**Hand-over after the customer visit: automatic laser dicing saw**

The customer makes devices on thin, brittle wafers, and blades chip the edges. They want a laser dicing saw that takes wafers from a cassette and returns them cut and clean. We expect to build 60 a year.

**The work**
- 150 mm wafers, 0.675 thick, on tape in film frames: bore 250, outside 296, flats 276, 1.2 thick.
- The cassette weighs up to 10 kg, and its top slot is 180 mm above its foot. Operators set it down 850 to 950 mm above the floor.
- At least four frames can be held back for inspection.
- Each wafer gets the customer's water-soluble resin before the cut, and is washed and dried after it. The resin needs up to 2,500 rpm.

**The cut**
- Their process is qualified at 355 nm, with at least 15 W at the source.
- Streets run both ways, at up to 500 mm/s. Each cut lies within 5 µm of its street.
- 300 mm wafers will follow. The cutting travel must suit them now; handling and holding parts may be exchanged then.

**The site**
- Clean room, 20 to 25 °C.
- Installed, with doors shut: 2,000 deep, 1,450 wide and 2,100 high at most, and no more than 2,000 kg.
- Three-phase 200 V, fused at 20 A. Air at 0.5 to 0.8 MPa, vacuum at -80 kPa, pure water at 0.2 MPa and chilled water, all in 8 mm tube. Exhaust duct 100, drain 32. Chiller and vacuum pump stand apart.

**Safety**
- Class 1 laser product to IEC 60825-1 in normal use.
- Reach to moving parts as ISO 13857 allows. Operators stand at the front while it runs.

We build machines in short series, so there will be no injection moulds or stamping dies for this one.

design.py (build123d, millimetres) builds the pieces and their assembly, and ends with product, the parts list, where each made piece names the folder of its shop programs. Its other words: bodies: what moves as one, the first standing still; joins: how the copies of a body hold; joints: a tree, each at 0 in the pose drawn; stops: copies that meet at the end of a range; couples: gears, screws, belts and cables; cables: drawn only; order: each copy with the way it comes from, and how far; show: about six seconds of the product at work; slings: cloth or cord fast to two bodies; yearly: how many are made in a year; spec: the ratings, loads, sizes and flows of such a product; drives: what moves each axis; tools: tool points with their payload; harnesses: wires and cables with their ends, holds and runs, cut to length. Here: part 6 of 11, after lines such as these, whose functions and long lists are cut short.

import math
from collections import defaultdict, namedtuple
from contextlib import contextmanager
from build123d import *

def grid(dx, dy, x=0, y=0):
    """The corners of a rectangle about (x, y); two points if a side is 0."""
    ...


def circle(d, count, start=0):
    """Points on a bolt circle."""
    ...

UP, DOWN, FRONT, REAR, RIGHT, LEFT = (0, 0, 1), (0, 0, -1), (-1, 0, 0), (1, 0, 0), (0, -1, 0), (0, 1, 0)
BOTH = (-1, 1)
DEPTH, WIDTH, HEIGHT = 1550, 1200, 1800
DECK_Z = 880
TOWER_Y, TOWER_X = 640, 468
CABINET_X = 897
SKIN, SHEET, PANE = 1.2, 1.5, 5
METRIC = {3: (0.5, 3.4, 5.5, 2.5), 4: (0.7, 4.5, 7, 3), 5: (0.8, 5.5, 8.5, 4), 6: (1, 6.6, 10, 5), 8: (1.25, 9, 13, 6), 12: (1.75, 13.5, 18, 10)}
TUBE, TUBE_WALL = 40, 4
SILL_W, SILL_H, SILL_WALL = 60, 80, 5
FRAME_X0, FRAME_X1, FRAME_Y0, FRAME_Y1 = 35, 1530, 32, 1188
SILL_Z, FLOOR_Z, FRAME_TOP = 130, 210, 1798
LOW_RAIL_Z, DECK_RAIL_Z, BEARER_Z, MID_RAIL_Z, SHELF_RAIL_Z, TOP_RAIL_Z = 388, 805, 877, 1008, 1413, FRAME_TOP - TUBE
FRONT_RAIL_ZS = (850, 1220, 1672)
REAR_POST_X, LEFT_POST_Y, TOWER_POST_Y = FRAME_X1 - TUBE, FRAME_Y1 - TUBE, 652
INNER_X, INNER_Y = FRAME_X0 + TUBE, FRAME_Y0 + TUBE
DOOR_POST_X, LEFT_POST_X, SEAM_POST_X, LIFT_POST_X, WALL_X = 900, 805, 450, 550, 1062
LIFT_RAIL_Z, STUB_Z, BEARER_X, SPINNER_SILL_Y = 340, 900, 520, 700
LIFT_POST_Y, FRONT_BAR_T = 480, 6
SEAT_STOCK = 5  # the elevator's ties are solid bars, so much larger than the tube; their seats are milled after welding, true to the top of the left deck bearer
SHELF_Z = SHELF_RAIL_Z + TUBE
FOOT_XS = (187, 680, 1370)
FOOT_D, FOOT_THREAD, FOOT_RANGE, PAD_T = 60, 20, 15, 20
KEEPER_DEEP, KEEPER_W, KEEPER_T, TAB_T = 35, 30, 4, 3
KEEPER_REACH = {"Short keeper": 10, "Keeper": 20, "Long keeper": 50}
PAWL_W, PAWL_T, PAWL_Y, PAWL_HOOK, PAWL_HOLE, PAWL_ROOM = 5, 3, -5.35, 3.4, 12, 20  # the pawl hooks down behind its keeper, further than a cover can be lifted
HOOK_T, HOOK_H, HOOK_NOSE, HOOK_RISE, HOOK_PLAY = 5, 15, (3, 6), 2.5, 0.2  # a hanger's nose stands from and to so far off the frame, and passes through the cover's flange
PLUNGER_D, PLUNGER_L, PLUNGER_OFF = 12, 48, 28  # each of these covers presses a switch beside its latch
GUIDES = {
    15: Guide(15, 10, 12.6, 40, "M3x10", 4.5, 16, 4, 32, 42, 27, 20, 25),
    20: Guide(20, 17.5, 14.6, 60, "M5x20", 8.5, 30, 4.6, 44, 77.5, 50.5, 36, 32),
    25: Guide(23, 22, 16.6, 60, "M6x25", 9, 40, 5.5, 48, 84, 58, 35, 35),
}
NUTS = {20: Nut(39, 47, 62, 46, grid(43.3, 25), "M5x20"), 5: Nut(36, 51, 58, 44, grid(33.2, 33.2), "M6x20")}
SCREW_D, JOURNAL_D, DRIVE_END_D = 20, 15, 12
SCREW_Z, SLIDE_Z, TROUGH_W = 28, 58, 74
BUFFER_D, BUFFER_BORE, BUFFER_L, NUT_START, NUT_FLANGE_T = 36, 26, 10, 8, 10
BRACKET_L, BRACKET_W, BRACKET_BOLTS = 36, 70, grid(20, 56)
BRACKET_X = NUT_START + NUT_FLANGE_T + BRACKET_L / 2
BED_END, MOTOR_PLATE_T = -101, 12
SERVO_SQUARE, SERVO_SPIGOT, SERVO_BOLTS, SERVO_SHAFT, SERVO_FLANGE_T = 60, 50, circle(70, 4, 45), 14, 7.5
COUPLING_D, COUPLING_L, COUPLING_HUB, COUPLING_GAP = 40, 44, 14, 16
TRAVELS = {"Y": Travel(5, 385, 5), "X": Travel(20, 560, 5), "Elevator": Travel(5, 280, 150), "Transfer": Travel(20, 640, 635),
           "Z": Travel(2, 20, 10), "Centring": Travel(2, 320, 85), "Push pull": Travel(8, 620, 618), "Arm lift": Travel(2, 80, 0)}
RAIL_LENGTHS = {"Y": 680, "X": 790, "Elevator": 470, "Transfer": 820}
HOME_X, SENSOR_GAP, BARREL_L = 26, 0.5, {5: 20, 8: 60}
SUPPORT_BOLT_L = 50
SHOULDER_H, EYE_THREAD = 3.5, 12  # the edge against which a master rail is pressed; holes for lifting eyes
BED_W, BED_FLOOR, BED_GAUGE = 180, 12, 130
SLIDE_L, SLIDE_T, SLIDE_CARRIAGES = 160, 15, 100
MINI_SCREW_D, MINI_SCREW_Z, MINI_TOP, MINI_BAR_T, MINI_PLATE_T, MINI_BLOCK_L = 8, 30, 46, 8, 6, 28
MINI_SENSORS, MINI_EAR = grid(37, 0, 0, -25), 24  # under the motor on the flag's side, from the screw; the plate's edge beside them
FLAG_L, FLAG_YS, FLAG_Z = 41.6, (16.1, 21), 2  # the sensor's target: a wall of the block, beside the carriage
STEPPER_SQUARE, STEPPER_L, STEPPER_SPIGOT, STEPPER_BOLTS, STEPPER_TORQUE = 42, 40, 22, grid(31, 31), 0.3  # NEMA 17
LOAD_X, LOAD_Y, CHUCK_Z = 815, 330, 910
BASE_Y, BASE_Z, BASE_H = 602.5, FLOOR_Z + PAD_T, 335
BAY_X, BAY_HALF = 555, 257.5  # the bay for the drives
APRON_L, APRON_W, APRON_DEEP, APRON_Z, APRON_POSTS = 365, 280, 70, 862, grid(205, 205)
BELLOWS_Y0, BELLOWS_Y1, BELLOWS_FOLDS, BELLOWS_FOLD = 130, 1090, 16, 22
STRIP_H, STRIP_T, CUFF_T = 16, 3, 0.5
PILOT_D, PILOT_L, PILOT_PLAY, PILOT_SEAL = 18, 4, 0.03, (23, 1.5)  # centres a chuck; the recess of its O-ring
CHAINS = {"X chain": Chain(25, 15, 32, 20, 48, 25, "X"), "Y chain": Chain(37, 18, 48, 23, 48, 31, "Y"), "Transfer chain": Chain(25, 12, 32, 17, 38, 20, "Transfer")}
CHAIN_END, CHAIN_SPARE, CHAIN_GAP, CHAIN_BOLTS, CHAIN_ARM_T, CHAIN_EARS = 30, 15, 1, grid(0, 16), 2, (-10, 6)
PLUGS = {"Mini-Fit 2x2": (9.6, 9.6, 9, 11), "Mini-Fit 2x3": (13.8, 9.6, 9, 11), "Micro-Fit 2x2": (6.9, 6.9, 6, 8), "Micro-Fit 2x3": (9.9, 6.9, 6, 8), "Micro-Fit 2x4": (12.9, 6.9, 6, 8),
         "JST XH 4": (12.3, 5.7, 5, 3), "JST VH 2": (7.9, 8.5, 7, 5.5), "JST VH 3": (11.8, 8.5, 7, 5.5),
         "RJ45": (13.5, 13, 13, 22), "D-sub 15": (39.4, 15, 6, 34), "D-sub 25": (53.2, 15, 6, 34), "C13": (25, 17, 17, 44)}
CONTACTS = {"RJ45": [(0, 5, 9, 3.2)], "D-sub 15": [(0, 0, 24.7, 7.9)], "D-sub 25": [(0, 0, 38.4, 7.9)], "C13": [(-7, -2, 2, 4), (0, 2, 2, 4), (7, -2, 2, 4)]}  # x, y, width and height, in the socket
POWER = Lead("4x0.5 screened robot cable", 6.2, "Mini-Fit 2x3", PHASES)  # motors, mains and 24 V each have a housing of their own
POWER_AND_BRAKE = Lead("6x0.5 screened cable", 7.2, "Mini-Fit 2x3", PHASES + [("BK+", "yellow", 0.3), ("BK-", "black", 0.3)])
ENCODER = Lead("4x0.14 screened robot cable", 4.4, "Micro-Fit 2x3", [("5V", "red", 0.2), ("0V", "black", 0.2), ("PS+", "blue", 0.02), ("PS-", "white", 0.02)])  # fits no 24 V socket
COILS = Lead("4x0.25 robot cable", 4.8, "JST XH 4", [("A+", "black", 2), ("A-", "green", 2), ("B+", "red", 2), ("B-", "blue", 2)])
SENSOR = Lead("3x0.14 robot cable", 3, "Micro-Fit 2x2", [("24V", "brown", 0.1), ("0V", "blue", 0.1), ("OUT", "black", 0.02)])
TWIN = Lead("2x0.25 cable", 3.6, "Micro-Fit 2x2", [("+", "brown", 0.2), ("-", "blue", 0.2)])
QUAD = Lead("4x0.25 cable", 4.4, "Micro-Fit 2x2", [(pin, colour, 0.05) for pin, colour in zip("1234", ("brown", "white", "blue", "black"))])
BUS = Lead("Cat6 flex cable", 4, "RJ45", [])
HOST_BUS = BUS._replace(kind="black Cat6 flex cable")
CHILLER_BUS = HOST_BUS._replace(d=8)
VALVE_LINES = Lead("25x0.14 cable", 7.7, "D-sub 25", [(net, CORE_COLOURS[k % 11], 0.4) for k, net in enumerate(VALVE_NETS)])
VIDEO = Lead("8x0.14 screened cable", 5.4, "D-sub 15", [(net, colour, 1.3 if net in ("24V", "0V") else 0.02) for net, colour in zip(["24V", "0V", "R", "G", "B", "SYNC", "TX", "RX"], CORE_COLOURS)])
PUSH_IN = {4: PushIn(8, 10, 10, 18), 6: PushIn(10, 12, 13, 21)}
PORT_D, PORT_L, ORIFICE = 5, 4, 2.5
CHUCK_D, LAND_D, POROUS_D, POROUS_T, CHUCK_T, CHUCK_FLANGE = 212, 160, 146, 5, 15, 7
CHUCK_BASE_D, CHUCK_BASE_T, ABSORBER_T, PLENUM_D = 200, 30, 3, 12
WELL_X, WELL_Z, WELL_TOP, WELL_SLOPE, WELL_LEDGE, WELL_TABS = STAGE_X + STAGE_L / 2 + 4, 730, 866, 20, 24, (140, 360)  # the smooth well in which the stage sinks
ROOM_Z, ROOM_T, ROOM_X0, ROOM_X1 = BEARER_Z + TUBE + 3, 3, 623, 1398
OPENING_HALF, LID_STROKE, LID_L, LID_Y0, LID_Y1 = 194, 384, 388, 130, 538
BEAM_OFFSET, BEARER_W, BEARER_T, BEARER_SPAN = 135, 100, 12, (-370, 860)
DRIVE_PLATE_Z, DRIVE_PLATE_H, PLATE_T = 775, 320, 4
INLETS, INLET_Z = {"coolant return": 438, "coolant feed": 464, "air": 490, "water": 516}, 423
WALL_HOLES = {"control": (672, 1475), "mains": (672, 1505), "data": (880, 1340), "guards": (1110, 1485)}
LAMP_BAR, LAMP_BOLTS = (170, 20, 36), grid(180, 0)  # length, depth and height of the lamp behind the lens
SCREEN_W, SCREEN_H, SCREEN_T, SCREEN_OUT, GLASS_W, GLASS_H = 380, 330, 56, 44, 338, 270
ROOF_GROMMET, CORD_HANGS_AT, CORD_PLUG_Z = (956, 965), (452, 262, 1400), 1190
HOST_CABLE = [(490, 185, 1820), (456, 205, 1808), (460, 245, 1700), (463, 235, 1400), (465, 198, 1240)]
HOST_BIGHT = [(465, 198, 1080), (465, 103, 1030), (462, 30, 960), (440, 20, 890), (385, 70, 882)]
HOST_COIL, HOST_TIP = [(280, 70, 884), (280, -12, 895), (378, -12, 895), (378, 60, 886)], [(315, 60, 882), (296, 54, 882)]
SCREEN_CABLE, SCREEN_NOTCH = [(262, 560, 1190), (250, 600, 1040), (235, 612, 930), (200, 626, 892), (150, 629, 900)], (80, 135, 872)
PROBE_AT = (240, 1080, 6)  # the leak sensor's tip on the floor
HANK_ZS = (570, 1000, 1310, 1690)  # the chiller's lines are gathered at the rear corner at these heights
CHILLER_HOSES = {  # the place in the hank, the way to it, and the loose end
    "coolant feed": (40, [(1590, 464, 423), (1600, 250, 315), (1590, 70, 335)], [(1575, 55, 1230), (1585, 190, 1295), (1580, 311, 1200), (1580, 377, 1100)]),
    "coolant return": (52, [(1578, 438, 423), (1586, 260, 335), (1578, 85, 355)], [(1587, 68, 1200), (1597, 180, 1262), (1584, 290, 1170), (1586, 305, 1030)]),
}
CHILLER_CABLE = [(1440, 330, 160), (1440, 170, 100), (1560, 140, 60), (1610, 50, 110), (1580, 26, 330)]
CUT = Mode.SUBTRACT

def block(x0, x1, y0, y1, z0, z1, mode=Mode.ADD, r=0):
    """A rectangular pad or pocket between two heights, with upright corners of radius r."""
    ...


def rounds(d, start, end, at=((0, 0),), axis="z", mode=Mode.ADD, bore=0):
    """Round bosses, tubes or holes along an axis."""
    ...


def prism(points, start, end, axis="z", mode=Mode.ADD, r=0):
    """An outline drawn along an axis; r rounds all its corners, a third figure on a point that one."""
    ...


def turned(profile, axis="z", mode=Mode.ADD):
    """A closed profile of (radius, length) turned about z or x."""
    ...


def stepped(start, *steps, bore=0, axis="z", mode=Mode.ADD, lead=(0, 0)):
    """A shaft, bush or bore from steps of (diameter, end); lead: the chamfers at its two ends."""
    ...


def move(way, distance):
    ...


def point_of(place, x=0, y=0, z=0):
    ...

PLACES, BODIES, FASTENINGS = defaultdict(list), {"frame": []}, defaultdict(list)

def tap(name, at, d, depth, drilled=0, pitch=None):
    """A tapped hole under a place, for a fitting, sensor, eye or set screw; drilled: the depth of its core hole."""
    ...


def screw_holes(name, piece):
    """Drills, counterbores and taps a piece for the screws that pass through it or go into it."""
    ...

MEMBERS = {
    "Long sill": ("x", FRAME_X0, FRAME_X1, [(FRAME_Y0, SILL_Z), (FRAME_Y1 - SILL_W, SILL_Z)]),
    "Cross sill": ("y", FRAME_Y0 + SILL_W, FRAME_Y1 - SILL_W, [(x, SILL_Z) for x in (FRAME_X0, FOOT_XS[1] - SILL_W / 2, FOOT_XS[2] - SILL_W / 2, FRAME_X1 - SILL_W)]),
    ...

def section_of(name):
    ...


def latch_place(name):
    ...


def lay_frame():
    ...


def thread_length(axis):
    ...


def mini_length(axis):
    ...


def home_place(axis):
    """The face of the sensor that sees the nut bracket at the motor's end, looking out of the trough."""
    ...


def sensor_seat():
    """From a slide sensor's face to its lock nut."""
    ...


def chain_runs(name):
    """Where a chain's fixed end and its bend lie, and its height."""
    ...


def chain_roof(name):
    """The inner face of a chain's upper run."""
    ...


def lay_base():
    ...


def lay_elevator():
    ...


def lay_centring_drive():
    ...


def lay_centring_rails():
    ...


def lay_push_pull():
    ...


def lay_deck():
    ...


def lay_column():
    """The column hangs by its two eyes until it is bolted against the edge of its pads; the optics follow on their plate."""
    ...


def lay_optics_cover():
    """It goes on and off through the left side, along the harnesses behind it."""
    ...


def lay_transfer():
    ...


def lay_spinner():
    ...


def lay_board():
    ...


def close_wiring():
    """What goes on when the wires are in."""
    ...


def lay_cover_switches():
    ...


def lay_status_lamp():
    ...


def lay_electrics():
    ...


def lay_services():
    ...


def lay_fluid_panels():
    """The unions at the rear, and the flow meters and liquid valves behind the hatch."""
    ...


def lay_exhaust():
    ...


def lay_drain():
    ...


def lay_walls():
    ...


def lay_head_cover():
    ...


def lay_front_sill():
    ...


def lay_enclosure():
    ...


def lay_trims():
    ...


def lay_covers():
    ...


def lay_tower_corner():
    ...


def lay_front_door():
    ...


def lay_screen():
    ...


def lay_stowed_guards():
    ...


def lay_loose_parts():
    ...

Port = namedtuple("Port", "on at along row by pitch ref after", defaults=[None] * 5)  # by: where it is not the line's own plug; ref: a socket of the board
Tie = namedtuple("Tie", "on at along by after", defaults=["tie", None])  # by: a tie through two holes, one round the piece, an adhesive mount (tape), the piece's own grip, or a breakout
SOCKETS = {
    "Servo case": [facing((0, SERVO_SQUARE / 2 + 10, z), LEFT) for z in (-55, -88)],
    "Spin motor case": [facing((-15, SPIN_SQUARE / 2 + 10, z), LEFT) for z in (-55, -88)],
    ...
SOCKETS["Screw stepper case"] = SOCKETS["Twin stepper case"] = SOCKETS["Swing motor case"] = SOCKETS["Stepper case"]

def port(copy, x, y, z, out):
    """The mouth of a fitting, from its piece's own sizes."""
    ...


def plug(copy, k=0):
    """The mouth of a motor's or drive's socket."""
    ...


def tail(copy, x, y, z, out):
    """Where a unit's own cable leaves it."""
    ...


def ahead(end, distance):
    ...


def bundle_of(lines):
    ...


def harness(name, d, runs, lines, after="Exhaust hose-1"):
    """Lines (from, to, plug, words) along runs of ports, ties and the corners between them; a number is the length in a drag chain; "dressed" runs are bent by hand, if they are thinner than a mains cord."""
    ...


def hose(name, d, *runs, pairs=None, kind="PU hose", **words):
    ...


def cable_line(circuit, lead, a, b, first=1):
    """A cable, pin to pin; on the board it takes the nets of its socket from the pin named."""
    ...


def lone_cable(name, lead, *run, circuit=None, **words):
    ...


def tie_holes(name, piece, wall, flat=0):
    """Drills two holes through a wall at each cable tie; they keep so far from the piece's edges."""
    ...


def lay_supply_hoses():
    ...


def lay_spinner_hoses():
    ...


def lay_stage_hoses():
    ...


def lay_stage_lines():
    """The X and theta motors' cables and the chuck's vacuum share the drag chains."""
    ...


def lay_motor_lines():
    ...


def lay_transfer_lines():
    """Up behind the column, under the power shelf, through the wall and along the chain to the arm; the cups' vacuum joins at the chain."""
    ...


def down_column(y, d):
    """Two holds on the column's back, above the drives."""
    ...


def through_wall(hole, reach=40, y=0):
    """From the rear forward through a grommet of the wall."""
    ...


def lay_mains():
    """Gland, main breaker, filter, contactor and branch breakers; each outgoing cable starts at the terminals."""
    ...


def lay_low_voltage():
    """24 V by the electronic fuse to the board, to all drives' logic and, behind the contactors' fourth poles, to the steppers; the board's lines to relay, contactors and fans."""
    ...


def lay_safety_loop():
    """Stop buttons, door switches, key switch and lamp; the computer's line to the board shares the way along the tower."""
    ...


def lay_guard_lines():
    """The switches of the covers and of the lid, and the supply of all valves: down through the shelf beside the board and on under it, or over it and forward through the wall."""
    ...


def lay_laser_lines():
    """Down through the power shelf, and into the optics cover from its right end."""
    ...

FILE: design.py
def lay_data_lines():
    """The computer's bus runs through all the drives; camera, laser supply, screen, valves and leak sensor have lines of their own."""
    def to_wall(end, y):
        wall = Tie("Upper wall-1", (WALL_X - SHEET - BUS.d / 2, WALL_HOLES["data"][0] + y, 1455), DOWN, "tape")
        return [end, ahead(end, 60), ahead(wall, -50), wall, ahead(wall, 35), (WALL_X - 40, wall.at[1], 1385), *through_wall("data", y=y)[::-1]]

    a, b, under = plug("Computer-1", 3), plug("Servo drive-1", 6), SHELF_Z - BUS.d / 2
    lone_cable("Drive bus", BUS, *to_wall(a, -3), (1130, 877, under), *[Tie("Power shelf-1", (x, 877, under), REAR, "tape") for x in (1190, 1390)], (1450, 877, under),
               *[Tie("Power shelf-1", (1450, y, under), RIGHT, "tape") for y in (750, 520)], (1450, 440, under), (1488, b.at[1], 1360), *down_column(b.at[1], BUS.d), (1487, b.at[1], 970), ahead(b, 42), b)
    drives = [plug(f"Servo drive-{k}", end) for k in range(1, 7) for end in (6, 7)] + [plug(f"Stepper drive-{k}", end) for k in (2, 1) for end in (10, 11)]
    for k, (a, b) in enumerate(zip(drives[1::2], drives[2::2]), 1):
        lone_cable(f"Drive bus, link {k}", BUS, a, ahead(a, 50), *[(1460, 845, 967), (1495, 830, 760)] * (a.along != b.along), ahead(b, 50), b)
    camera, back = plug("Microscope-1"), WALL_X - SHEET + BUS.d / 2
    picture, light, lamp = to_wall(plug("Computer-1", 4), 3), plug("Computer-1", 10), plug("Microscope-1", 1)
    last = Tie("Lower wall-1", (back + 1.2, 620, 1290), DOWN)
    harness("Camera", BUS.d, [[*picture, (1100, 810, 1335), (back, 760, 1332), Tie("Lower wall-1", (back + 1.2, 720, 1332), RIGHT), (back, 620, 1332), last, (back, 620, 1235), (1045, 570, 1200), ahead(camera, 65), camera],
                              [light, ahead(light, 60), *picture[2:4]], [last, (back + 6, 620, 1225), (1050, 560, 1160), ahead(lamp, 55), lamp]],
            [cable_line("Camera", BUS, picture[0], camera), cable_line("Lamp", TWIN._replace(kind="2x0.25 robot cable"), light, lamp)])
    a, b = plug("Computer-1", 1), plug("Laser supply-1")
    lone_cable("Laser control", BUS, a, ahead(a, 80), (960, 676, 1480), *through_wall("control", y=4)[::-1], (1115, 635, b.at[2]), ahead(b, 62), b)

    manifold, leak = plug("Valve manifold-1"), tail("Sensor box-1", 0, 0, 0, DOWN)
    valves = [tail(f"Liquid valve-{k}", 0, 16, 45, LEFT) for k in (1, 2)]
    lines = [cable_line(b.on, lead, plug("Computer-1", k), b) for k, (lead, b) in enumerate(zip((SENSOR, VALVE_LINES), (leak, manifold)), 7)]
    half = round(bundle_of(lines) / 2, 1)
    face = LEFT_POST_Y - half
    first, top = Tie("Left front tie-3", (330, 1168, SHELF_Z + half), FRONT), Tie("Left front tie-3", (190, face, SHELF_Z - 25), DOWN)
    upper, lower = (Tie("Air panel-1", (173, face - PLATE_T, z), DOWN, "tape") for z in (920, 740))
    harness("Valves", 6, [
        *[[a, ahead(a, 90), (420, 1168, SHELF_Z + 10), first] for a, *_ in lines],
        [first, (270, 1168, SHELF_Z + half), (190, face - 2, SHELF_Z + 30), top, Tie("Left front tie-2", (190, face, MID_RAIL_Z + TUBE - 25), DOWN), (188, face - 2, 990), ahead(upper, -30), upper, lower, ahead(lower, 30), (240, 1128, 680), ahead(manifold, 70), manifold],
        [top, ahead(top, 100), (230, 1110, 1260), (205, 1110, leak.at[2]), leak]], lines)
    lines = [cable_line(b.on, TWIN, plug("Valve manifold-1", k), b) for k, b in enumerate(valves, 2)]
    rising, under_tie = Tie("Air panel-1", (135, LEFT_POST_Y - PLATE_T - 3.1, 715), FRONT, "tape"), Tie("Front tie-1", (55, 1050, FRONT_RAIL_ZS[0] - 3), RIGHT)
    harness("Liquid valves", 4, [*[[a, ahead(a, 35), (205, 1138, 600), (200, 1138, 715), rising] for a, *_ in lines], [rising, (100, 1138, 715), (60, 1120, 790), (55, 1110, 847), under_tie],
                                 *[[under_tie, (55, 1000, 845), ahead(b, 70), b] for b in valves]], lines)
    a, b, half = plug("Computer-1", 6), tail("Screen-1", 0, -SCREEN_H / 2, 35, RIGHT), VIDEO.d / 2
    lone_cable("Screen", VIDEO, a, ahead(a, 85), (425, 668, SHELF_Z + 8), *[Tie("Tower tie-1", (x, 668, SHELF_Z + half), FRONT) for x in (350, 220)], (160, 668, SHELF_Z + 5), (82, 697, SHELF_Z + 30), (80, 697, 1400),
               *[Tie("Tower post-1", (INNER_X + half, 682, z), DOWN) for z in (1340, 1190, 1040)], (80, 698, 960), (85, 700, 850), (105, 629, 848), Tie("Left trim-1", (112, 629, DECK_Z), (0.3, 0, 1), "tape"),
               *SCREEN_CABLE[::-1], ahead(b, 60), b, after="Supply plug-1")


def lay_lamp_line():
    lamp, output = tail("Status lamp-1", -60, -LAMP_BAR[1] / 2, 28, RIGHT), plug("Computer-1", 11)
    ties = [Tie("Tower top tie-1", (x, TOWER_POST_Y + TUBE + QUAD.d / 2, TOP_RAIL_Z + TUBE / 2), REAR) for x in (190, 380)]
    lone_cable("Status lamp", QUAD, lamp, ahead(lamp, 45), ahead(ties[0], -60), *ties, ahead(ties[1], 60), (440, output.at[1], 1720), ahead(output, 80), output)


def lay_site_lines():
    """What is connected on site hangs outside: the chiller's hoses and control cable, the leak probe, and the computer's line to the host."""
    def loose_end(*points):
        return [*points[:-1], Port(None, points[-1], tuple(move((Vector(points[-2]) - Vector(points[-1])).normalized(), 1)), by="open")]

    def in_hank(y, d, *covers):
        return [Tie(f"{cover}-1", (DEPTH + d / 2, y, z), UP, "tape") for cover, z in zip(covers, HANK_ZS)]

    for name, (y, low, high) in CHILLER_HOSES.items():
        union, hank = port(f"Bulkhead union-{[*INLETS].index(name) + 2}", 0, 0, 22, UP), in_hank(y, 8, "Rear drive cover", "Rear drive cover")
        hose(f"Chiller {name}", 8, [union, *low, ahead(hank[0], -70), *hank, ahead(hank[1], 60), *loose_end(*high)], kind="black PU hose", after="Cord plug-1")

    a, hank = plug("Stepper drive-1", 11), in_hank(26, CHILLER_BUS.d, "Right lower cover", *["Right upper cover"] * 3)
    bay = [Tie("Base-1", (x, BASE_Y - BAY_HALF + CHILLER_BUS.d / 2, z), DOWN, "tape") for x, z in ((1415, 440), (1435, 280))]
    lone_cable("Chiller control", CHILLER_BUS, a, ahead(a, 66), (ahead(a, 66)[0], a.at[1], 595), (1425, 370, 575), ahead(bay[0], -50), *bay, ahead(bay[1], 50), *CHILLER_CABLE, ahead(hank[0], -70),
               *[hold._replace(after="Cord plug-1") for hold in hank], *loose_end(ahead(hank[-1], 30), ahead(hank[-1], 60)))

    box = tail("Sensor box-1", 0, -37, 40, RIGHT)
    side = [Tie(f"{cover}-1", (PROBE_AT[0], WIDTH + TWIN.d / 2, z), DOWN, "tape") for cover, z in (("Left spinner cover", 850), ("Left spinner cover", 520), ("Left front bottom cover", 180))]
    lone_cable("Leak probe", TWIN, box, ahead(box, 80), ahead(side[0], -80), *side, ahead(side[-1], 172), *loose_end((PROBE_AT[0], 1120, PROBE_AT[2]), PROBE_AT), after="Cord plug-1")

    host, grommet = plug("Computer-1", 9), (*ROOF_GROMMET, FRAME_TOP)
    roof = [Tie(on, (*at, HEIGHT + 2), (-0.5, -0.87, 0), "tape") for on, at in (("Front roof-1", (860, 830)), ("Roof pane-1", (700, 550)), ("Roof pane-1", (560, 305)))]
    pane, trim = Tie("Front pane-1", (TOWER_X - BUS.d / 2, 198, 1150), DOWN, "tape"), [Tie("Right trim-1", (330, y, DECK_Z + BUS.d / 2), FRONT, "tape") for y in (70, 60)]
    lone_cable("Host", HOST_BUS, host, (ROOF_GROMMET[0], *host.at[1:]), Tie("Cross top tie-1", (DOOR_POST_X + TUBE + BUS.d / 2, ROOF_GROMMET[1], TOP_RAIL_Z + 10), UP), grommet, (*ROOF_GROMMET, HEIGHT + 55), (905, 915, HEIGHT + 55), ahead(roof[0], -50),
               *roof, *HOST_CABLE, pane, *HOST_BIGHT, trim[0], *HOST_COIL, trim[1], *loose_end(*HOST_TIP), after="Cord plug-1")


# The order of assembly.
lay_frame()
lay_spinner()
lay_base()
lay_elevator()
lay_centring_drive()
lay_walls()
lay_front_sill()
lay_deck()
lay_centring_rails()
lay_push_pull()
lay_column()
lay_head_cover()
lay_transfer()
lay_electrics()
lay_services()
lay_board()
lay_fluid_panels()
lay_cover_switches()
lay_status_lamp()
lay_exhaust()
close_wiring()
lay_optics_cover()
lay_stowed_guards()
lay_enclosure()
lay_trims()
lay_tower_corner()
lay_front_door()
lay_covers()
lay_drain()
lay_screen()
lay_loose_parts()
lay_supply_hoses()
lay_spinner_hoses()
lay_stage_hoses()
lay_stage_lines()
lay_motor_lines()
lay_transfer_lines()
lay_mains()
lay_low_voltage()
lay_safety_loop()
lay_guard_lines()
lay_laser_lines()
lay_data_lines()
lay_lamp_line()
lay_site_lines()


# ---- Pieces: standard screws ---------------------------------------------------------------------------------------

def make_screw(head, d, length):
    """ISO 4762, 7380, 10642 or 4026, with its hexagon socket."""
    pitch, _, cap, key = METRIC[d]
    crown = {
        "Cap": [(d / 2, 0), (cap / 2, 0), (cap / 2, 0.9 * d), (cap / 2 - 0.1 * d, d)],
        "Button": [(d / 2, 0), (0.95 * d, 0), (0.95 * d, 0.1 * d), (0.75 * d, 0.38 * d), (0.42 * d, 0.55 * d)],
        "Countersunk": [(d / 2, -0.62 * d), (1.12 * d, 0)],
        "Set": [(d / 2, 0)],
    }[head]
    top = crown[-1][1]
    with BuildPart() as screw:
        turned([(0, -length), (d / 2 - 0.6 * pitch, -length), (d / 2, 0.6 * pitch - length), *crown, (0, top)])
        with BuildSketch(Plane.XY.offset(top)):
            RegularPolygon((key if head == "Cap" else 0.55 * d) / 2, 6, major_radius=False)
        extrude(amount=-0.4 * d, mode=CUT)
    return screw.part

# ---- Pieces: frame -------------------------------------------------------------------------------------------------

def frame_tube(name, piece):
    """A sawn length of box section about its middle, with its holes."""
    axis, start, end, _ = MEMBERS[name]
    w, h, wall = section_of(name)
    with BuildSketch({"x": Plane.YZ, "y": Plane.XZ, "z": Plane.XY}[axis]) as section:
        RectangleRounded(w, h, wall + 1)
        RectangleRounded(w - 2 * wall, h - 2 * wall, 1, mode=CUT)
    extrude(section.sketch, amount=(end - start) / 2, both=True)
    tie_holes(name, piece, wall, wall + 1.5)
    screw_holes(name, piece)


def tie_seat(name, half):
    """From and to of a seat along one of the elevator's ties."""
    return [LOAD_Y - PLACES[name][0].position.Y + side * (half + SEAT_STOCK) for side in BOTH]


def elevator_tie(name):
    """A square bar with the seat of the elevator's bed."""
    _, start, end, _ = MEMBERS[name]
    block(-TUBE / 2 - SEAT_STOCK, TUBE / 2, (start - end) / 2, (end - start) / 2, -TUBE / 2, TUBE / 2 + SEAT_STOCK)
    block(-TUBE, -TUBE / 2, *tie_seat(name, BED_W / 2), -TUBE, TUBE, CUT)


def make_long_sill():
    with BuildPart() as long_sill:
        frame_tube("Long sill", long_sill)
        rounds(FOOT_THREAD + 2, -SILL_H / 2, 0, [(x - (FRAME_X0 + FRAME_X1) / 2, 0) for x in FOOT_XS], mode=CUT)
    return long_sill.part


def make_cross_sill():
    with BuildPart() as cross_sill:
        frame_tube("Cross sill", cross_sill)
    return cross_sill.part


def make_spinner_sill():
    with BuildPart() as spinner_sill:
        frame_tube("Spinner sill", spinner_sill)
    return spinner_sill.part


def make_short_post():
    with BuildPart() as short_post:
        frame_tube("Short post", short_post)
    return short_post.part


def make_tower_post():
    with BuildPart() as tower_post:
        frame_tube("Tower post", tower_post)
    return tower_post.part


def make_door_post():
    with BuildPart() as door_post:
        frame_tube("Door post", door_post)
    return door_post.part


def make_rear_post():
    with BuildPart() as rear_post:
        frame_tube("Rear post", rear_post)
    return rear_post.part


def make_lower_elevator_tie():
    with BuildPart() as lower_elevator_tie:
        elevator_tie("Lower elevator tie")
        screw_holes("Lower elevator tie", lower_elevator_tie)
    return lower_elevator_tie.part


def make_right_deck_tie():
    with BuildPart() as right_deck_tie:
        frame_tube("Right deck tie", right_deck_tie)
    return right_deck_tie.part


def make_left_deck_tie():
    with BuildPart() as left_deck_tie:
        frame_tube("Left deck tie", left_deck_tie)
    return left_deck_tie.part


def make_upper_elevator_tie():
    with BuildPart() as upper_elevator_tie:
        elevator_tie("Upper elevator tie")
        block(-TUBE, TUBE, *tie_seat("Upper elevator tie", OPENING_HALF), TUBE / 2, TUBE, CUT)  # the centring drive's seat
        screw_holes("Upper elevator tie", upper_elevator_tie)
    return upper_elevator_tie.part


def make_left_front_tie():
    with BuildPart() as left_front_tie:
        frame_tube("Left front tie", left_front_tie)
    return left_front_tie.part


def make_left_rear_tie():
    with BuildPart() as left_rear_tie:
        frame_tube("Left rear tie", left_rear_tie)
    return left_rear_tie.part


def make_front_tie():
    with BuildPart() as front_tie:
        frame_tube("Front tie", front_tie)
    return front_tie.part


def make_tower_stub():
    with BuildPart() as tower_stub:
        frame_tube("Tower stub", tower_stub)
    return tower_stub.part


def make_deck_bearer():
    with BuildPart() as deck_bearer:
        frame_tube("Deck bearer", deck_bearer)
    return deck_bearer.part


def make_right_tie():
    with BuildPart() as right_tie:
        frame_tube("Right tie", right_tie)
    return right_tie.part


def make_rear_tie():
    with BuildPart() as rear_tie:
        frame_tube("Rear tie", rear_tie)
    return rear_tie.part


def make_tower_tie():
    with BuildPart() as tower_tie:
        frame_tube("Tower tie", tower_tie)
    return tower_tie.part


def make_left_top_tie():
    with BuildPart() as left_top_tie:
        frame_tube("Left top tie", left_top_tie)
    return left_top_tie.part


def make_cross_top_tie():
    with BuildPart() as cross_top_tie:
        frame_tube("Cross top tie", cross_top_tie)
    return cross_top_tie.part


def make_front_top_tie():
    with BuildPart() as front_top_tie:
        frame_tube("Front top tie", front_top_tie)
    return front_top_tie.part


def make_tower_top_tie():
    with BuildPart() as tower_top_tie:
        frame_tube("Tower top tie", tower_top_tie)
    return tower_top_tie.part


def make_front_bar():
    """Lies on the corner's post, and reaches down as the front wall of the stage's well."""
    with BuildPart() as front_bar:
        length, low = TOWER_POST_Y - FRAME_Y0, WELL_Z - DECK_RAIL_Z
        prism([(0, TUBE), (0, 0), (TUBE, 0), (TUBE, low), (length, low), (length, TUBE)], 0, FRONT_BAR_T, "x")
        pawl = [point_of(PLACES["Front bar"][0].inverse() * latch_place("Front right cover"))[1:]]
        rounds(PAWL_HOLE, 0, KEEPER_T, pawl, "x", CUT)
        rounds(PAWL_ROOM, KEEPER_T, FRONT_BAR_T, pawl, "x", CUT)
    return front_bar.part


def make_sill_bar():
    with BuildPart() as sill_bar:
        block(0, CABINET_X - 7 - BEARER_X, -FRONT_BAR_T, 0, 0, 75)
        screw_holes("Sill bar", sill_bar)
    return sill_bar.part


def make_foot_pad():
    with BuildPart() as foot_pad:
        block(-40, 40, -25, 25, 0, PAD_T)
        tap("Foot pad", Pos(0, 0, PAD_T), FOOT_THREAD, PAD_T, pitch=2.5)
    return foot_pad.part


def make_base_pad():
    with BuildPart() as base_pad:
        block(-25, 25, -20, 60, 0, PAD_T)
        screw_holes("Base pad", base_pad)
    return base_pad.part


def make_beam_bearer():
    """The flat bar from which the transfer bed hangs."""
    with BuildPart() as beam_bearer:
        block(-BEARER_W / 2, BEARER_W / 2, *BEARER_SPAN, 0, BEARER_T)
        tips = [point_of(PLACES["Beam bearer"][0].inverse() * place)[:2] for place, _, length, *_ in FASTENINGS["Transfer bed"] if length == SUPPORT_BOLT_L]
        rounds(8, 0, BEARER_T, tips, mode=CUT)  # clear of the screws of the ball screw's supports
        screw_holes("Beam bearer", beam_bearer)
    return beam_bearer.part


def make_short_keeper():
    with BuildPart() as short_keeper:
        block(-10, KEEPER_REACH["Short keeper"], -KEEPER_W / 2, KEEPER_W / 2, 0, KEEPER_T)
        rounds(PAWL_HOLE, 0, KEEPER_T, mode=CUT)
    return short_keeper.part


def make_keeper():
    with BuildPart() as keeper:
        block(-PLUNGER_OFF - PLUNGER_D, KEEPER_REACH["Keeper"], -KEEPER_W / 2, KEEPER_W / 2, 0, KEEPER_T)
        tap("Keeper", Pos(-PLUNGER_OFF, 0, KEEPER_T), PLUNGER_D, KEEPER_T, pitch=1)
        rounds(PAWL_HOLE, 0, KEEPER_T, mode=CUT)
    return keeper.part


def make_long_keeper():
    with BuildPart() as long_keeper:
        block(-10, KEEPER_REACH["Long keeper"], -KEEPER_W / 2, KEEPER_W / 2, 0, KEEPER_T)
        tap("Long keeper", Pos(PLUNGER_OFF, 0, KEEPER_T), PLUNGER_D, KEEPER_T, pitch=1)
        rounds(PAWL_HOLE, 0, KEEPER_T, mode=CUT)
    return long_keeper.part


def make_cover_hanger():
    """A hook: the flange bears on its back and drops behind its nose."""
    with BuildPart() as cover_hanger:
        near, far = HOOK_NOSE
        prism([(-HOOK_H, 0), (0, 0), (0, -near), (HOOK_RISE, -near), (HOOK_RISE, -far), (-HOOK_H, -far)], -HOOK_T / 2, HOOK_T / 2, "x")
    return cover_hanger.part


def make_levelling_foot():
    """The stud reaches on into the sill; its lock nut bears under the pad."""
    with BuildPart() as levelling_foot:
        top, under = SILL_Z + FOOT_RANGE, SILL_Z - PAD_T
        turned([(0, 0), (FOOT_D / 2, 0), (FOOT_D / 2, 8), (18, 20), (FOOT_THREAD / 2, 20), (FOOT_THREAD / 2, top), (0, top)])
        prism(circle(34, 6), 20, 34)
        prism(circle(34, 6), under - 10, under)
    return levelling_foot.part


# ---- Pieces: guides and screw drives -------------------------------------------------------------------------------

def rail_section(g, play=0):
    half = [(g.wide / 2 + play, 0), (g.wide / 2 + play, 0.45 * g.high), (g.waist / 2 + play, 0.6 * g.high), (g.wide / 2 + play, 0.8 * g.high), (g.wide / 2 + play, g.high + play)]
    return half + [(-y, z) for y, z in half[::-1]]


def profile_rail(size, length):
    prism(rail_section(GUIDES[size]), -length / 2, length / 2, "x")


def carriage(size):
    """Steel block between two end caps with wipers."""
    g = GUIDES[size]
    block(-g.steel / 2, g.steel / 2, -g.width / 2, g.width / 2, g.gap, g.top)
    block(-g.length / 2, g.length / 2, 0.5 - g.width / 2, g.width / 2 - 0.5, g.gap, g.top - 1)
    prism(rail_section(g, 0.05), -g.length / 2, g.length / 2, "x", CUT)


def ball_screw(axis):
    end = thread_length(axis)
    stepped(-67, (DRIVE_END_D, -47), (JOURNAL_D, 0), (SCREW_D, end), (JOURNAL_D, end + 13), axis="x")


def ball_nut(lead):
    n = NUTS[lead]
    stepped(0, (n.flange, NUT_FLANGE_T), (n.body, n.length), bore=SCREW_D + 0.1, axis="x")
    block(0, n.length, -n.flange, n.flange, -n.flats / 2, n.flats / 2, Mode.INTERSECT)


def nut_bracket(lead):
    block(-BRACKET_L / 2, BRACKET_L / 2, -BRACKET_W / 2, BRACKET_W / 2, 3 - SCREW_Z, SLIDE_Z - SCREW_Z)
    rounds(NUTS[lead].body + 0.5, -BRACKET_L / 2, BRACKET_L / 2, axis="x", mode=CUT)


def support_block(x0, x1):
    """BK15 and BF15: 70 wide, 48 high, the axis 28 above the foot."""
    block(x0, x1, -35, 35, -SCREW_Z, 10)
    block(x0, x1, -20, 20, 10, 20)


def plug_sockets(name, *leads, boss=0):
    """A unit's sockets, each in a boss so high."""
    for place, lead in zip(SOCKETS.get(name, []), leads):
        w, h, deep, _ = PLUGS[lead.plug]
        with Locations(place):
            for size, mode in [((w + 4, h + 4, boss), Mode.ADD)] * bool(boss) + [((w + 0.2, h + 0.2, deep), CUT)]:
                Box(*size, align=(Align.CENTER, Align.CENTER, Align.MAX), mode=mode)
            for x, y, *size in CONTACTS.get(lead.plug, []):
                with Locations((x, y, -(deep + 1) / 2)):
                    Box(*size, deep - 1)


def servo_housing(length):
    half = SERVO_SQUARE / 2
    block(-half, half, -half, half, -length, 0, r=3)
    for x, y in grid(SERVO_SQUARE, SERVO_SQUARE):
        block(x - 11, x + 11, y - 11, y + 11, -length, -SERVO_FLANGE_T, CUT, r=5)
    rounds(SERVO_SPIGOT - PILOT_PLAY, 0, 3)
    rounds(SERVO_SHAFT + 0.1, -76, 3, mode=CUT)


def stepper_housing(shaft):
    half = STEPPER_SQUARE / 2
    block(-half, half, -half, half, -STEPPER_L, 0, r=5)
    rounds(STEPPER_SPIGOT, 0, 2)
    rounds(shaft + 0.1, -31, 2, mode=CUT)
    plug_sockets("Stepper case", COILS, boss=6)


def lead_screw(axis):
    length = MINI_PLATE_T + mini_length(axis)
    stepped(-30, (MINI_SCREW_D, length - 1), (5.9, length + MINI_PLATE_T))


def sensor_hole(name, face, wall):
    """For a home sensor, through a trough's wall that ends so far from the screw."""
    reach, thick = wall - BRACKET_W / 2 - SENSOR_GAP, wall - TROUGH_W / 2
    clear = max(thick - 18, 0)
    tap(name, face * Pos(0, 0, reach - clear), 8, thick - clear, pitch=1)
    if clear:
        with Locations(face * Pos(0, 0, reach - clear / 2)):
            Cylinder(4.5, clear, mode=CUT)


def barrel_sensor(d, seat=None):
    """The face lies on z = 0, the socket at the far end; seat: where its lock nut bears."""
    stepped(0, (d, BARREL_L[d] - 5), (d - 1.2, BARREL_L[d]))
    if seat:
        prism(circle((d + 2) / math.cos(math.pi / 6), 6), seat, seat + d / 2)


def axis_bed(axis):
    """A trough for the screw between two rail ledges, one with a locating edge."""
    end, ledge = BRACKET_X + (TRAVELS[axis].stroke + RAIL_LENGTHS[axis]) / 2, SLIDE_Z - GUIDES[20].top
    block(BED_END, end, -BED_W / 2, BED_W / 2, -BED_FLOOR, ledge)
    block(BED_END, end, -TROUGH_W / 2, (GUIDES[20].wide - BED_GAUGE) / 2, ledge, ledge + SHOULDER_H)
    block(BED_END, end, -TROUGH_W / 2, TROUGH_W / 2, 0, SLIDE_Z, CUT)
    sensor_hole(f"{axis} bed", home_place(axis), BED_W / 2)


def mini_bar(axis):
    block(0, mini_length(axis), -GUIDES[15].width / 2, GUIDES[15].width / 2, -MINI_BAR_T, 0)


def make_y_rail():
    with BuildPart() as y_rail:
        profile_rail(25, RAIL_LENGTHS["Y"])
        screw_holes("Y rail", y_rail)
    return y_rail.part


def make_y_ball_screw():
    with BuildPart() as y_ball_screw:
        ball_screw("Y")
    return y_ball_screw.part


def make_x_rail():
    with BuildPart() as x_rail:
        profile_rail(20, RAIL_LENGTHS["X"])
        screw_holes("X rail", x_rail)
    return x_rail.part


def make_x_ball_screw():
    with BuildPart() as x_ball_screw:
        ball_screw("X")
    return x_ball_screw.part


def make_elevator_rail():
    with BuildPart() as elevator_rail:
        profile_rail(20, RAIL_LENGTHS["Elevator"])
        screw_holes("Elevator rail", elevator_rail)
    return elevator_rail.part


def make_elevator_ball_screw():
    with BuildPart() as elevator_ball_screw:
        ball_screw("Elevator")
    return elevator_ball_screw.part


def make_transfer_rail():
    with BuildPart() as transfer_rail:
        profile_rail(20, RAIL_LENGTHS["Transfer"])
        screw_holes("Transfer rail", transfer_rail)
    return transfer_rail.part


def make_transfer_ball_screw():
    with BuildPart() as transfer_ball_screw:
        ball_screw("Transfer")
    return transfer_ball_screw.part


def make_z_rail():
    with BuildPart() as z_rail:
        profile_rail(15, mini_length("Z"))
        screw_holes("Z rail", z_rail)
    return z_rail.part


def make_z_lead_screw():
    with BuildPart() as z_lead_screw:
        lead_screw("Z")
    return z_lead_screw.part


def make_centring_rail():
    with BuildPart() as centring_rail:
        profile_rail(15, mini_length("Centring"))
        screw_holes("Centring rail", centring_rail)
    return centring_rail.part


def make_push_pull_rail():
    with BuildPart() as push_pull_rail:
        profile_rail(15, mini_length("Push pull"))
        screw_holes("Push pull rail", push_pull_rail)
    return push_pull_rail.part


def make_push_pull_lead_screw():
    with BuildPart() as push_pull_lead_screw:
        lead_screw("Push pull")
    return push_pull_lead_screw.part


def make_arm_lift_rail():
    with BuildPart() as arm_lift_rail:
        profile_rail(15, mini_length("Arm lift"))
        screw_holes("Arm lift rail", arm_lift_rail)
    return arm_lift_rail.part


def make_arm_lift_lead_screw():
    with BuildPart() as arm_lift_lead_screw:
        lead_screw("Arm lift")
    return arm_lift_lead_screw.part


def make_carriage_15():
    with BuildPart() as carriage_15:
        carriage(15)
        screw_holes("Carriage 15", carriage_15)
    return carriage_15.part


def make_carriage_20():
    with BuildPart() as carriage_20:
        carriage(20)
        screw_holes("Carriage 20", carriage_20)
    return carriage_20.part


def make_carriage_25():
    with BuildPart() as carriage_25:
        carriage(25)
        screw_holes("Carriage 25", carriage_25)
    return carriage_25.part


def make_ball_nut_5():
    with BuildPart() as ball_nut_5:
        ball_nut(5)
        screw_holes("Ball nut 5", ball_nut_5)
    return ball_nut_5.part


def make_ball_nut_20():
    with BuildPart() as ball_nut_20:
        ball_nut(20)
        screw_holes("Ball nut 20", ball_nut_20)
    return ball_nut_20.part


def make_nut_bracket_5():
    with BuildPart() as nut_bracket_5:
        nut_bracket(5)
        screw_holes("Nut bracket 5", nut_bracket_5)
    return nut_bracket_5.part


def make_nut_bracket_20():
    with BuildPart() as nut_bracket_20:
        nut_bracket(20)
        screw_holes("Nut bracket 20", nut_bracket_20)
    return nut_bracket_20.part


def make_fixed_support():
    with BuildPart() as fixed_support:
        support_block(-29, -2)
        block(-35, -29, -19, 19, -19, 19)
        rounds(24.1, -35, 0, axis="x", mode=CUT)
        rounds(BUFFER_D, -2, BUFFER_L - 2, axis="x", bore=BUFFER_BORE)
        screw_holes("Fixed support", fixed_support)
    return fixed_support.part


def make_fixed_support_rings():
    with BuildPart() as fixed_support_rings:
        rounds(24, -37, 0, axis="x", bore=JOURNAL_D)
    return fixed_support_rings.part


def make_free_support():
    with BuildPart() as free_support:
        support_block(-10, 10)
        rounds(32.06, -10, 10, axis="x", mode=CUT)
        rounds(BUFFER_D, -10 - BUFFER_L, -10, axis="x", bore=BUFFER_BORE)
        screw_holes("Free support", free_support)
    return free_support.part


def make_free_support_bearing():
    with BuildPart() as free_support_bearing:
        rounds(32, 0, 9, axis="x", bore=JOURNAL_D)
    return free_support_bearing.part


def make_lock_nut():
    with BuildPart() as lock_nut:
        rounds(25, 0, 8, axis="x", bore=JOURNAL_D)
    return lock_nut.part


def make_coupling():
    with BuildPart() as coupling:
        waves = [(COUPLING_D - (2 if k % 2 else 10), COUPLING_HUB + 2 * (k + 1)) for k in range(7)]
        stepped(0, (COUPLING_D, COUPLING_HUB), *waves, (COUPLING_D, COUPLING_L), bore=DRIVE_END_D)
        rounds(SERVO_SHAFT, 0, COUPLING_L - COUPLING_HUB, mode=CUT)
        for z in (0, COUPLING_L - 10):  # the clamp hubs' slits
            block(-0.5, 0.5, 0, COUPLING_D / 2, z, z + 10, CUT)
    return coupling.part


def make_motor_plate():
    with BuildPart() as motor_plate:
        block(-52, 52, -SCREW_Z - BED_FLOOR, 29.5, 0, MOTOR_PLATE_T, r=3)
        rounds(SERVO_SPIGOT, 0, MOTOR_PLATE_T, mode=CUT)
        screw_holes("Motor plate", motor_plate)
    return motor_plate.part


def make_servo_case():
    with BuildPart() as servo_case:
        servo_housing(100)
        plug_sockets("Servo case", POWER, ENCODER, boss=10)
        screw_holes("Servo case", servo_case)
    return servo_case.part


def make_servo_shaft():
    with BuildPart() as servo_shaft:
        rounds(SERVO_SHAFT, -75, 30)
    return servo_shaft.part


def make_brake_servo_case():
    with BuildPart() as brake_servo_case:
        servo_housing(136)
        plug_sockets("Brake servo case", POWER_AND_BRAKE, ENCODER, boss=10)
        screw_holes("Brake servo case", brake_servo_case)
    return brake_servo_case.part


def make_brake_servo_shaft():
    with BuildPart() as brake_servo_shaft:
        rounds(SERVO_SHAFT, -75, 30)
    return brake_servo_shaft.part


def make_slide_plate():
    with BuildPart() as slide_plate:
        block(-SLIDE_L / 2, SLIDE_L / 2, -BED_W / 2, BED_W / 2, 0, SLIDE_T)
        tie_holes("Slide plate", slide_plate, SLIDE_T)
        screw_holes("Slide plate", slide_plate)
    return slide_plate.part


def make_screw_stepper_case(name):
    with BuildPart() as screw_stepper_case:
        stepper_housing(MINI_SCREW_D)
        screw_holes(name, screw_stepper_case)
    return screw_stepper_case.part


def make_lead_nut(name):
    with BuildPart() as lead_nut:
        stepped(-11.5, (10.2, 0), (22, 3.5), bore=MINI_SCREW_D + 0.1)
        screw_holes(name, lead_nut)
    return lead_nut.part


def make_stepper_case():
    with BuildPart() as stepper_case:
        stepper_housing(5)
        screw_holes("Stepper case", stepper_case)
        for spare in STEPPER_BOLTS[1:3]:  # NEMA 17 has four holes, of which two are used
            tap("Stepper case", Pos(*spare), 3, 5)
    return stepper_case.part


def make_stepper_shaft():
    with BuildPart() as stepper_shaft:
        rounds(4.98, -30, 24)
        block(2, 3, -3, 3, 6, 24, CUT)
    return stepper_shaft.part


def make_stepper_plate():
    with BuildPart() as stepper_plate:
        block(-MINI_EAR, MINI_EAR, -MINI_SCREW_Z - MINI_BAR_T, STEPPER_SQUARE / 2, 0, MINI_PLATE_T)
        rounds(STEPPER_SPIGOT + 0.2, 0, MINI_PLATE_T, mode=CUT)
        screw_holes("Stepper plate", stepper_plate)
        for seat in MINI_SENSORS:
            tap("Stepper plate", Pos(*seat) * Rot(0, 180, 0), 5, MINI_PLATE_T, pitch=0.5)
    return stepper_plate.part


def make_end_plate():
    """End stop and plain bearing of a lead screw."""
    with BuildPart() as end_plate:
        block(-16, 16, -MINI_SCREW_Z - MINI_BAR_T, 10, 0, MINI_PLATE_T)
        rounds(6, 0, MINI_PLATE_T, mode=CUT)
        screw_holes("End plate", end_plate)
    return end_plate.part


def make_slide_block():
    """Straddles the lead nut on a miniature carriage; its flag trips the home sensor 0.8 before the stop."""
    inner, outer = FLAG_YS
    half = [(MINI_BLOCK_L / 2, -17), (MINI_BLOCK_L / 2, inner, 5.1), (FLAG_L / 2, inner), (FLAG_L / 2, outer)]
    with BuildPart() as slide_block:
        prism(half + [(-x, *rest) for x, *rest in half[::-1]], GUIDES[15].top, MINI_TOP)
        block(-FLAG_L / 2, FLAG_L / 2, inner, outer, FLAG_Z, GUIDES[15].top)
        block(-MINI_BLOCK_L / 2, MINI_BLOCK_L / 2, -5.25, 5.25, 0, MINI_SCREW_Z + 5.25, CUT)
        screw_holes("Slide block", slide_block)
    return slide_block.part


def make_axis_sensor():
    with BuildPart() as axis_sensor:
        barrel_sensor(8)
    return axis_sensor.part


def make_slide_sensor():
    with BuildPart() as slide_sensor:
        barrel_sensor(5, sensor_seat())
    return slide_sensor.part


def make_frame_sensor():
    with BuildPart() as frame_sensor:
        barrel_sensor(5, ROOM_T + SHEET)
        rounds(3, 0, 0.3, mode=CUT)
    return frame_sensor.part


def make_chain(name):
    """Links with cross bars, an open bracket at the fixed end, and the last link's ears."""
    c, (fixed, bend, height) = CHAINS[name], chain_runs(name)
    with BuildPart() as chain:
        for wide, high, mode in ((c.wide, c.high, Mode.ADD), (c.clear_w, c.clear_h, CUT)):
            with BuildSketch(Plane.XZ) as band:
                with Locations((bend, height / 2)):
                    Circle(c.radius + high / 2)
                    Circle(c.radius - high / 2, mode=CUT)
                    Rectangle(height, height, align=(Align.MAX, Align.CENTER), mode=CUT)
                for end, z in ((fixed, c.high / 2), (0, height - c.high / 2)):
                    with Locations((bend, z)):
                        Rectangle(bend - end + CHAIN_END, high, align=(Align.MAX, Align.CENTER))
            extrude(band.sketch, amount=wide / 2, both=True, mode=mode)
        links, turning = int((bend - fixed) / c.pitch), int(math.pi * c.radius / c.pitch)
        windows = [Pos(fixed + c.pitch * (k + 0.5), 0, c.high / 2) for k in range(links)]
        windows += [Pos(bend, 0, height / 2) * Rot(0, 180 * (k + 0.5) / turning, 0) * Pos(0, 0, c.radius) for k in range(turning)]
        with Locations(*windows):
            Box(c.pitch / 2, c.clear_w, c.high + 4, mode=CUT)
        block(fixed - CHAIN_END, fixed, -c.clear_w / 2, c.clear_w / 2, c.high / 2, c.high, CUT)
        block(fixed - CHAIN_END - 16, fixed - CHAIN_END, -3, 3, 1.2, (c.high - c.clear_h) / 2)  # for the tie
        block(-CHAIN_END, CHAIN_EARS[1], -c.wide / 2, c.wide / 2, height - c.high, height, CUT)
        for side in BOTH:
            block(*CHAIN_EARS, side * c.clear_w / 2, side * (c.clear_w + c.wide) / 4, chain_roof(name) - c.clear_h, chain_roof(name))
        screw_holes(name, chain)
    return chain.part


def make_chain_end(name):
    """The bracket of the moving end; its cheeks take the last link's ears."""
    c, height = CHAINS[name], chain_runs(name)[2]
    with BuildPart() as chain_end:
        inner = (c.clear_w + c.wide) / 4 + 0.1
        block(-CHAIN_END, 0, -c.wide / 2, c.wide / 2, height - c.high, height + CHAIN_GAP)
        block(-CHAIN_END, 0, -inner, inner, height - c.high, chain_roof(name), CUT)
        screw_holes(f"{name} end", chain_end)
    return chain_end.part


def make_push_in(tube, sides=()):
    """A push-in fitting on an M5 stud: straight, or with a socket toward each of the sides along x."""
    p = PUSH_IN[tube]
    with BuildPart() as fitting:
        stepped(-PORT_L, (PORT_D, 0), (p.hexagon - 1, p.axis))
        prism(circle(p.hexagon / math.cos(math.pi / 6), 6), 0, 4)
        for side in sides:
            rounds(p.body, -side * p.body / 2, side * p.reach, [(0, p.axis)], "x")
        for side in sides:
            rounds(tube, -side * ORIFICE / 2, side * p.reach, [(0, p.axis)], "x", CUT)
        if not sides:
            stepped(4, (p.body, p.reach - 3), (p.body - 2, p.reach))
            rounds(tube, 5, p.reach, mode=CUT)
        rounds(ORIFICE, -PORT_L, p.axis, mode=CUT)
    return fitting.part


def make_o_ring(bore, cord):
    with BuildPart() as o_ring:
        Torus((bore + cord) / 2, cord / 2)
    return o_ring.part


def make_hose_clip(d):
    with BuildPart() as hose_clip:
        rounds(d + 1.4, 0, 9, bore=d)
        block(d / 2 + 0.2, d / 2 + 9, -8, 8, 0, 9, r=2)
        rounds(7, 8, 14, [(4.5, d / 2 + 5)], "y")
    return hose_clip.part


# ---- Pieces: base, stages and chuck --------------------------------------------------------------------------------

def way_bellows(length):
    """A roof of folds on two legs, from a flat flange on z = 0."""
    half, low = APRON_L / 2, STRIP_H + 4 - APRON_DEEP
    def fold(edge, inward):
        return [(edge + inward * BELLOWS_FOLD * (k % 2), length * k / (2 * BELLOWS_FOLDS)) for k in range(2 * BELLOWS_FOLDS + 1)]
    for inset, mode in ((0, Mode.ADD), (3, CUT)):
        with BuildPart(mode=Mode.PRIVATE) as skin:
            prism(fold(-inset, -1) + [(low, length), (low, 0)], -half, half, "x")
            prism([p[::-1] for p in fold(half - inset, -1) + fold(inset - half, 1)[::-1]], low, 0, "y", Mode.INTERSECT)
        add(skin.part, mode=mode)
    block(8 - half, half - 8, -3, STRIP_H, 0, CUFF_T)


def suction_pocket():
    """The seat of a porous plate under z = 0, with ring and cross grooves and the vacuum passage."""
    rounds(POROUS_D, -POROUS_T, 0, mode=CUT)
    for d in (60, 120):
        rounds(d + 4, -POROUS_T - 2, 0, mode=CUT, bore=d - 4)
    block(-60, 60, -2, 2, -POROUS_T - 2, 0, CUT)
    rounds(PLENUM_D, -POROUS_T - 2, 0, mode=CUT)
    rounds(6, -30, 0, mode=CUT)
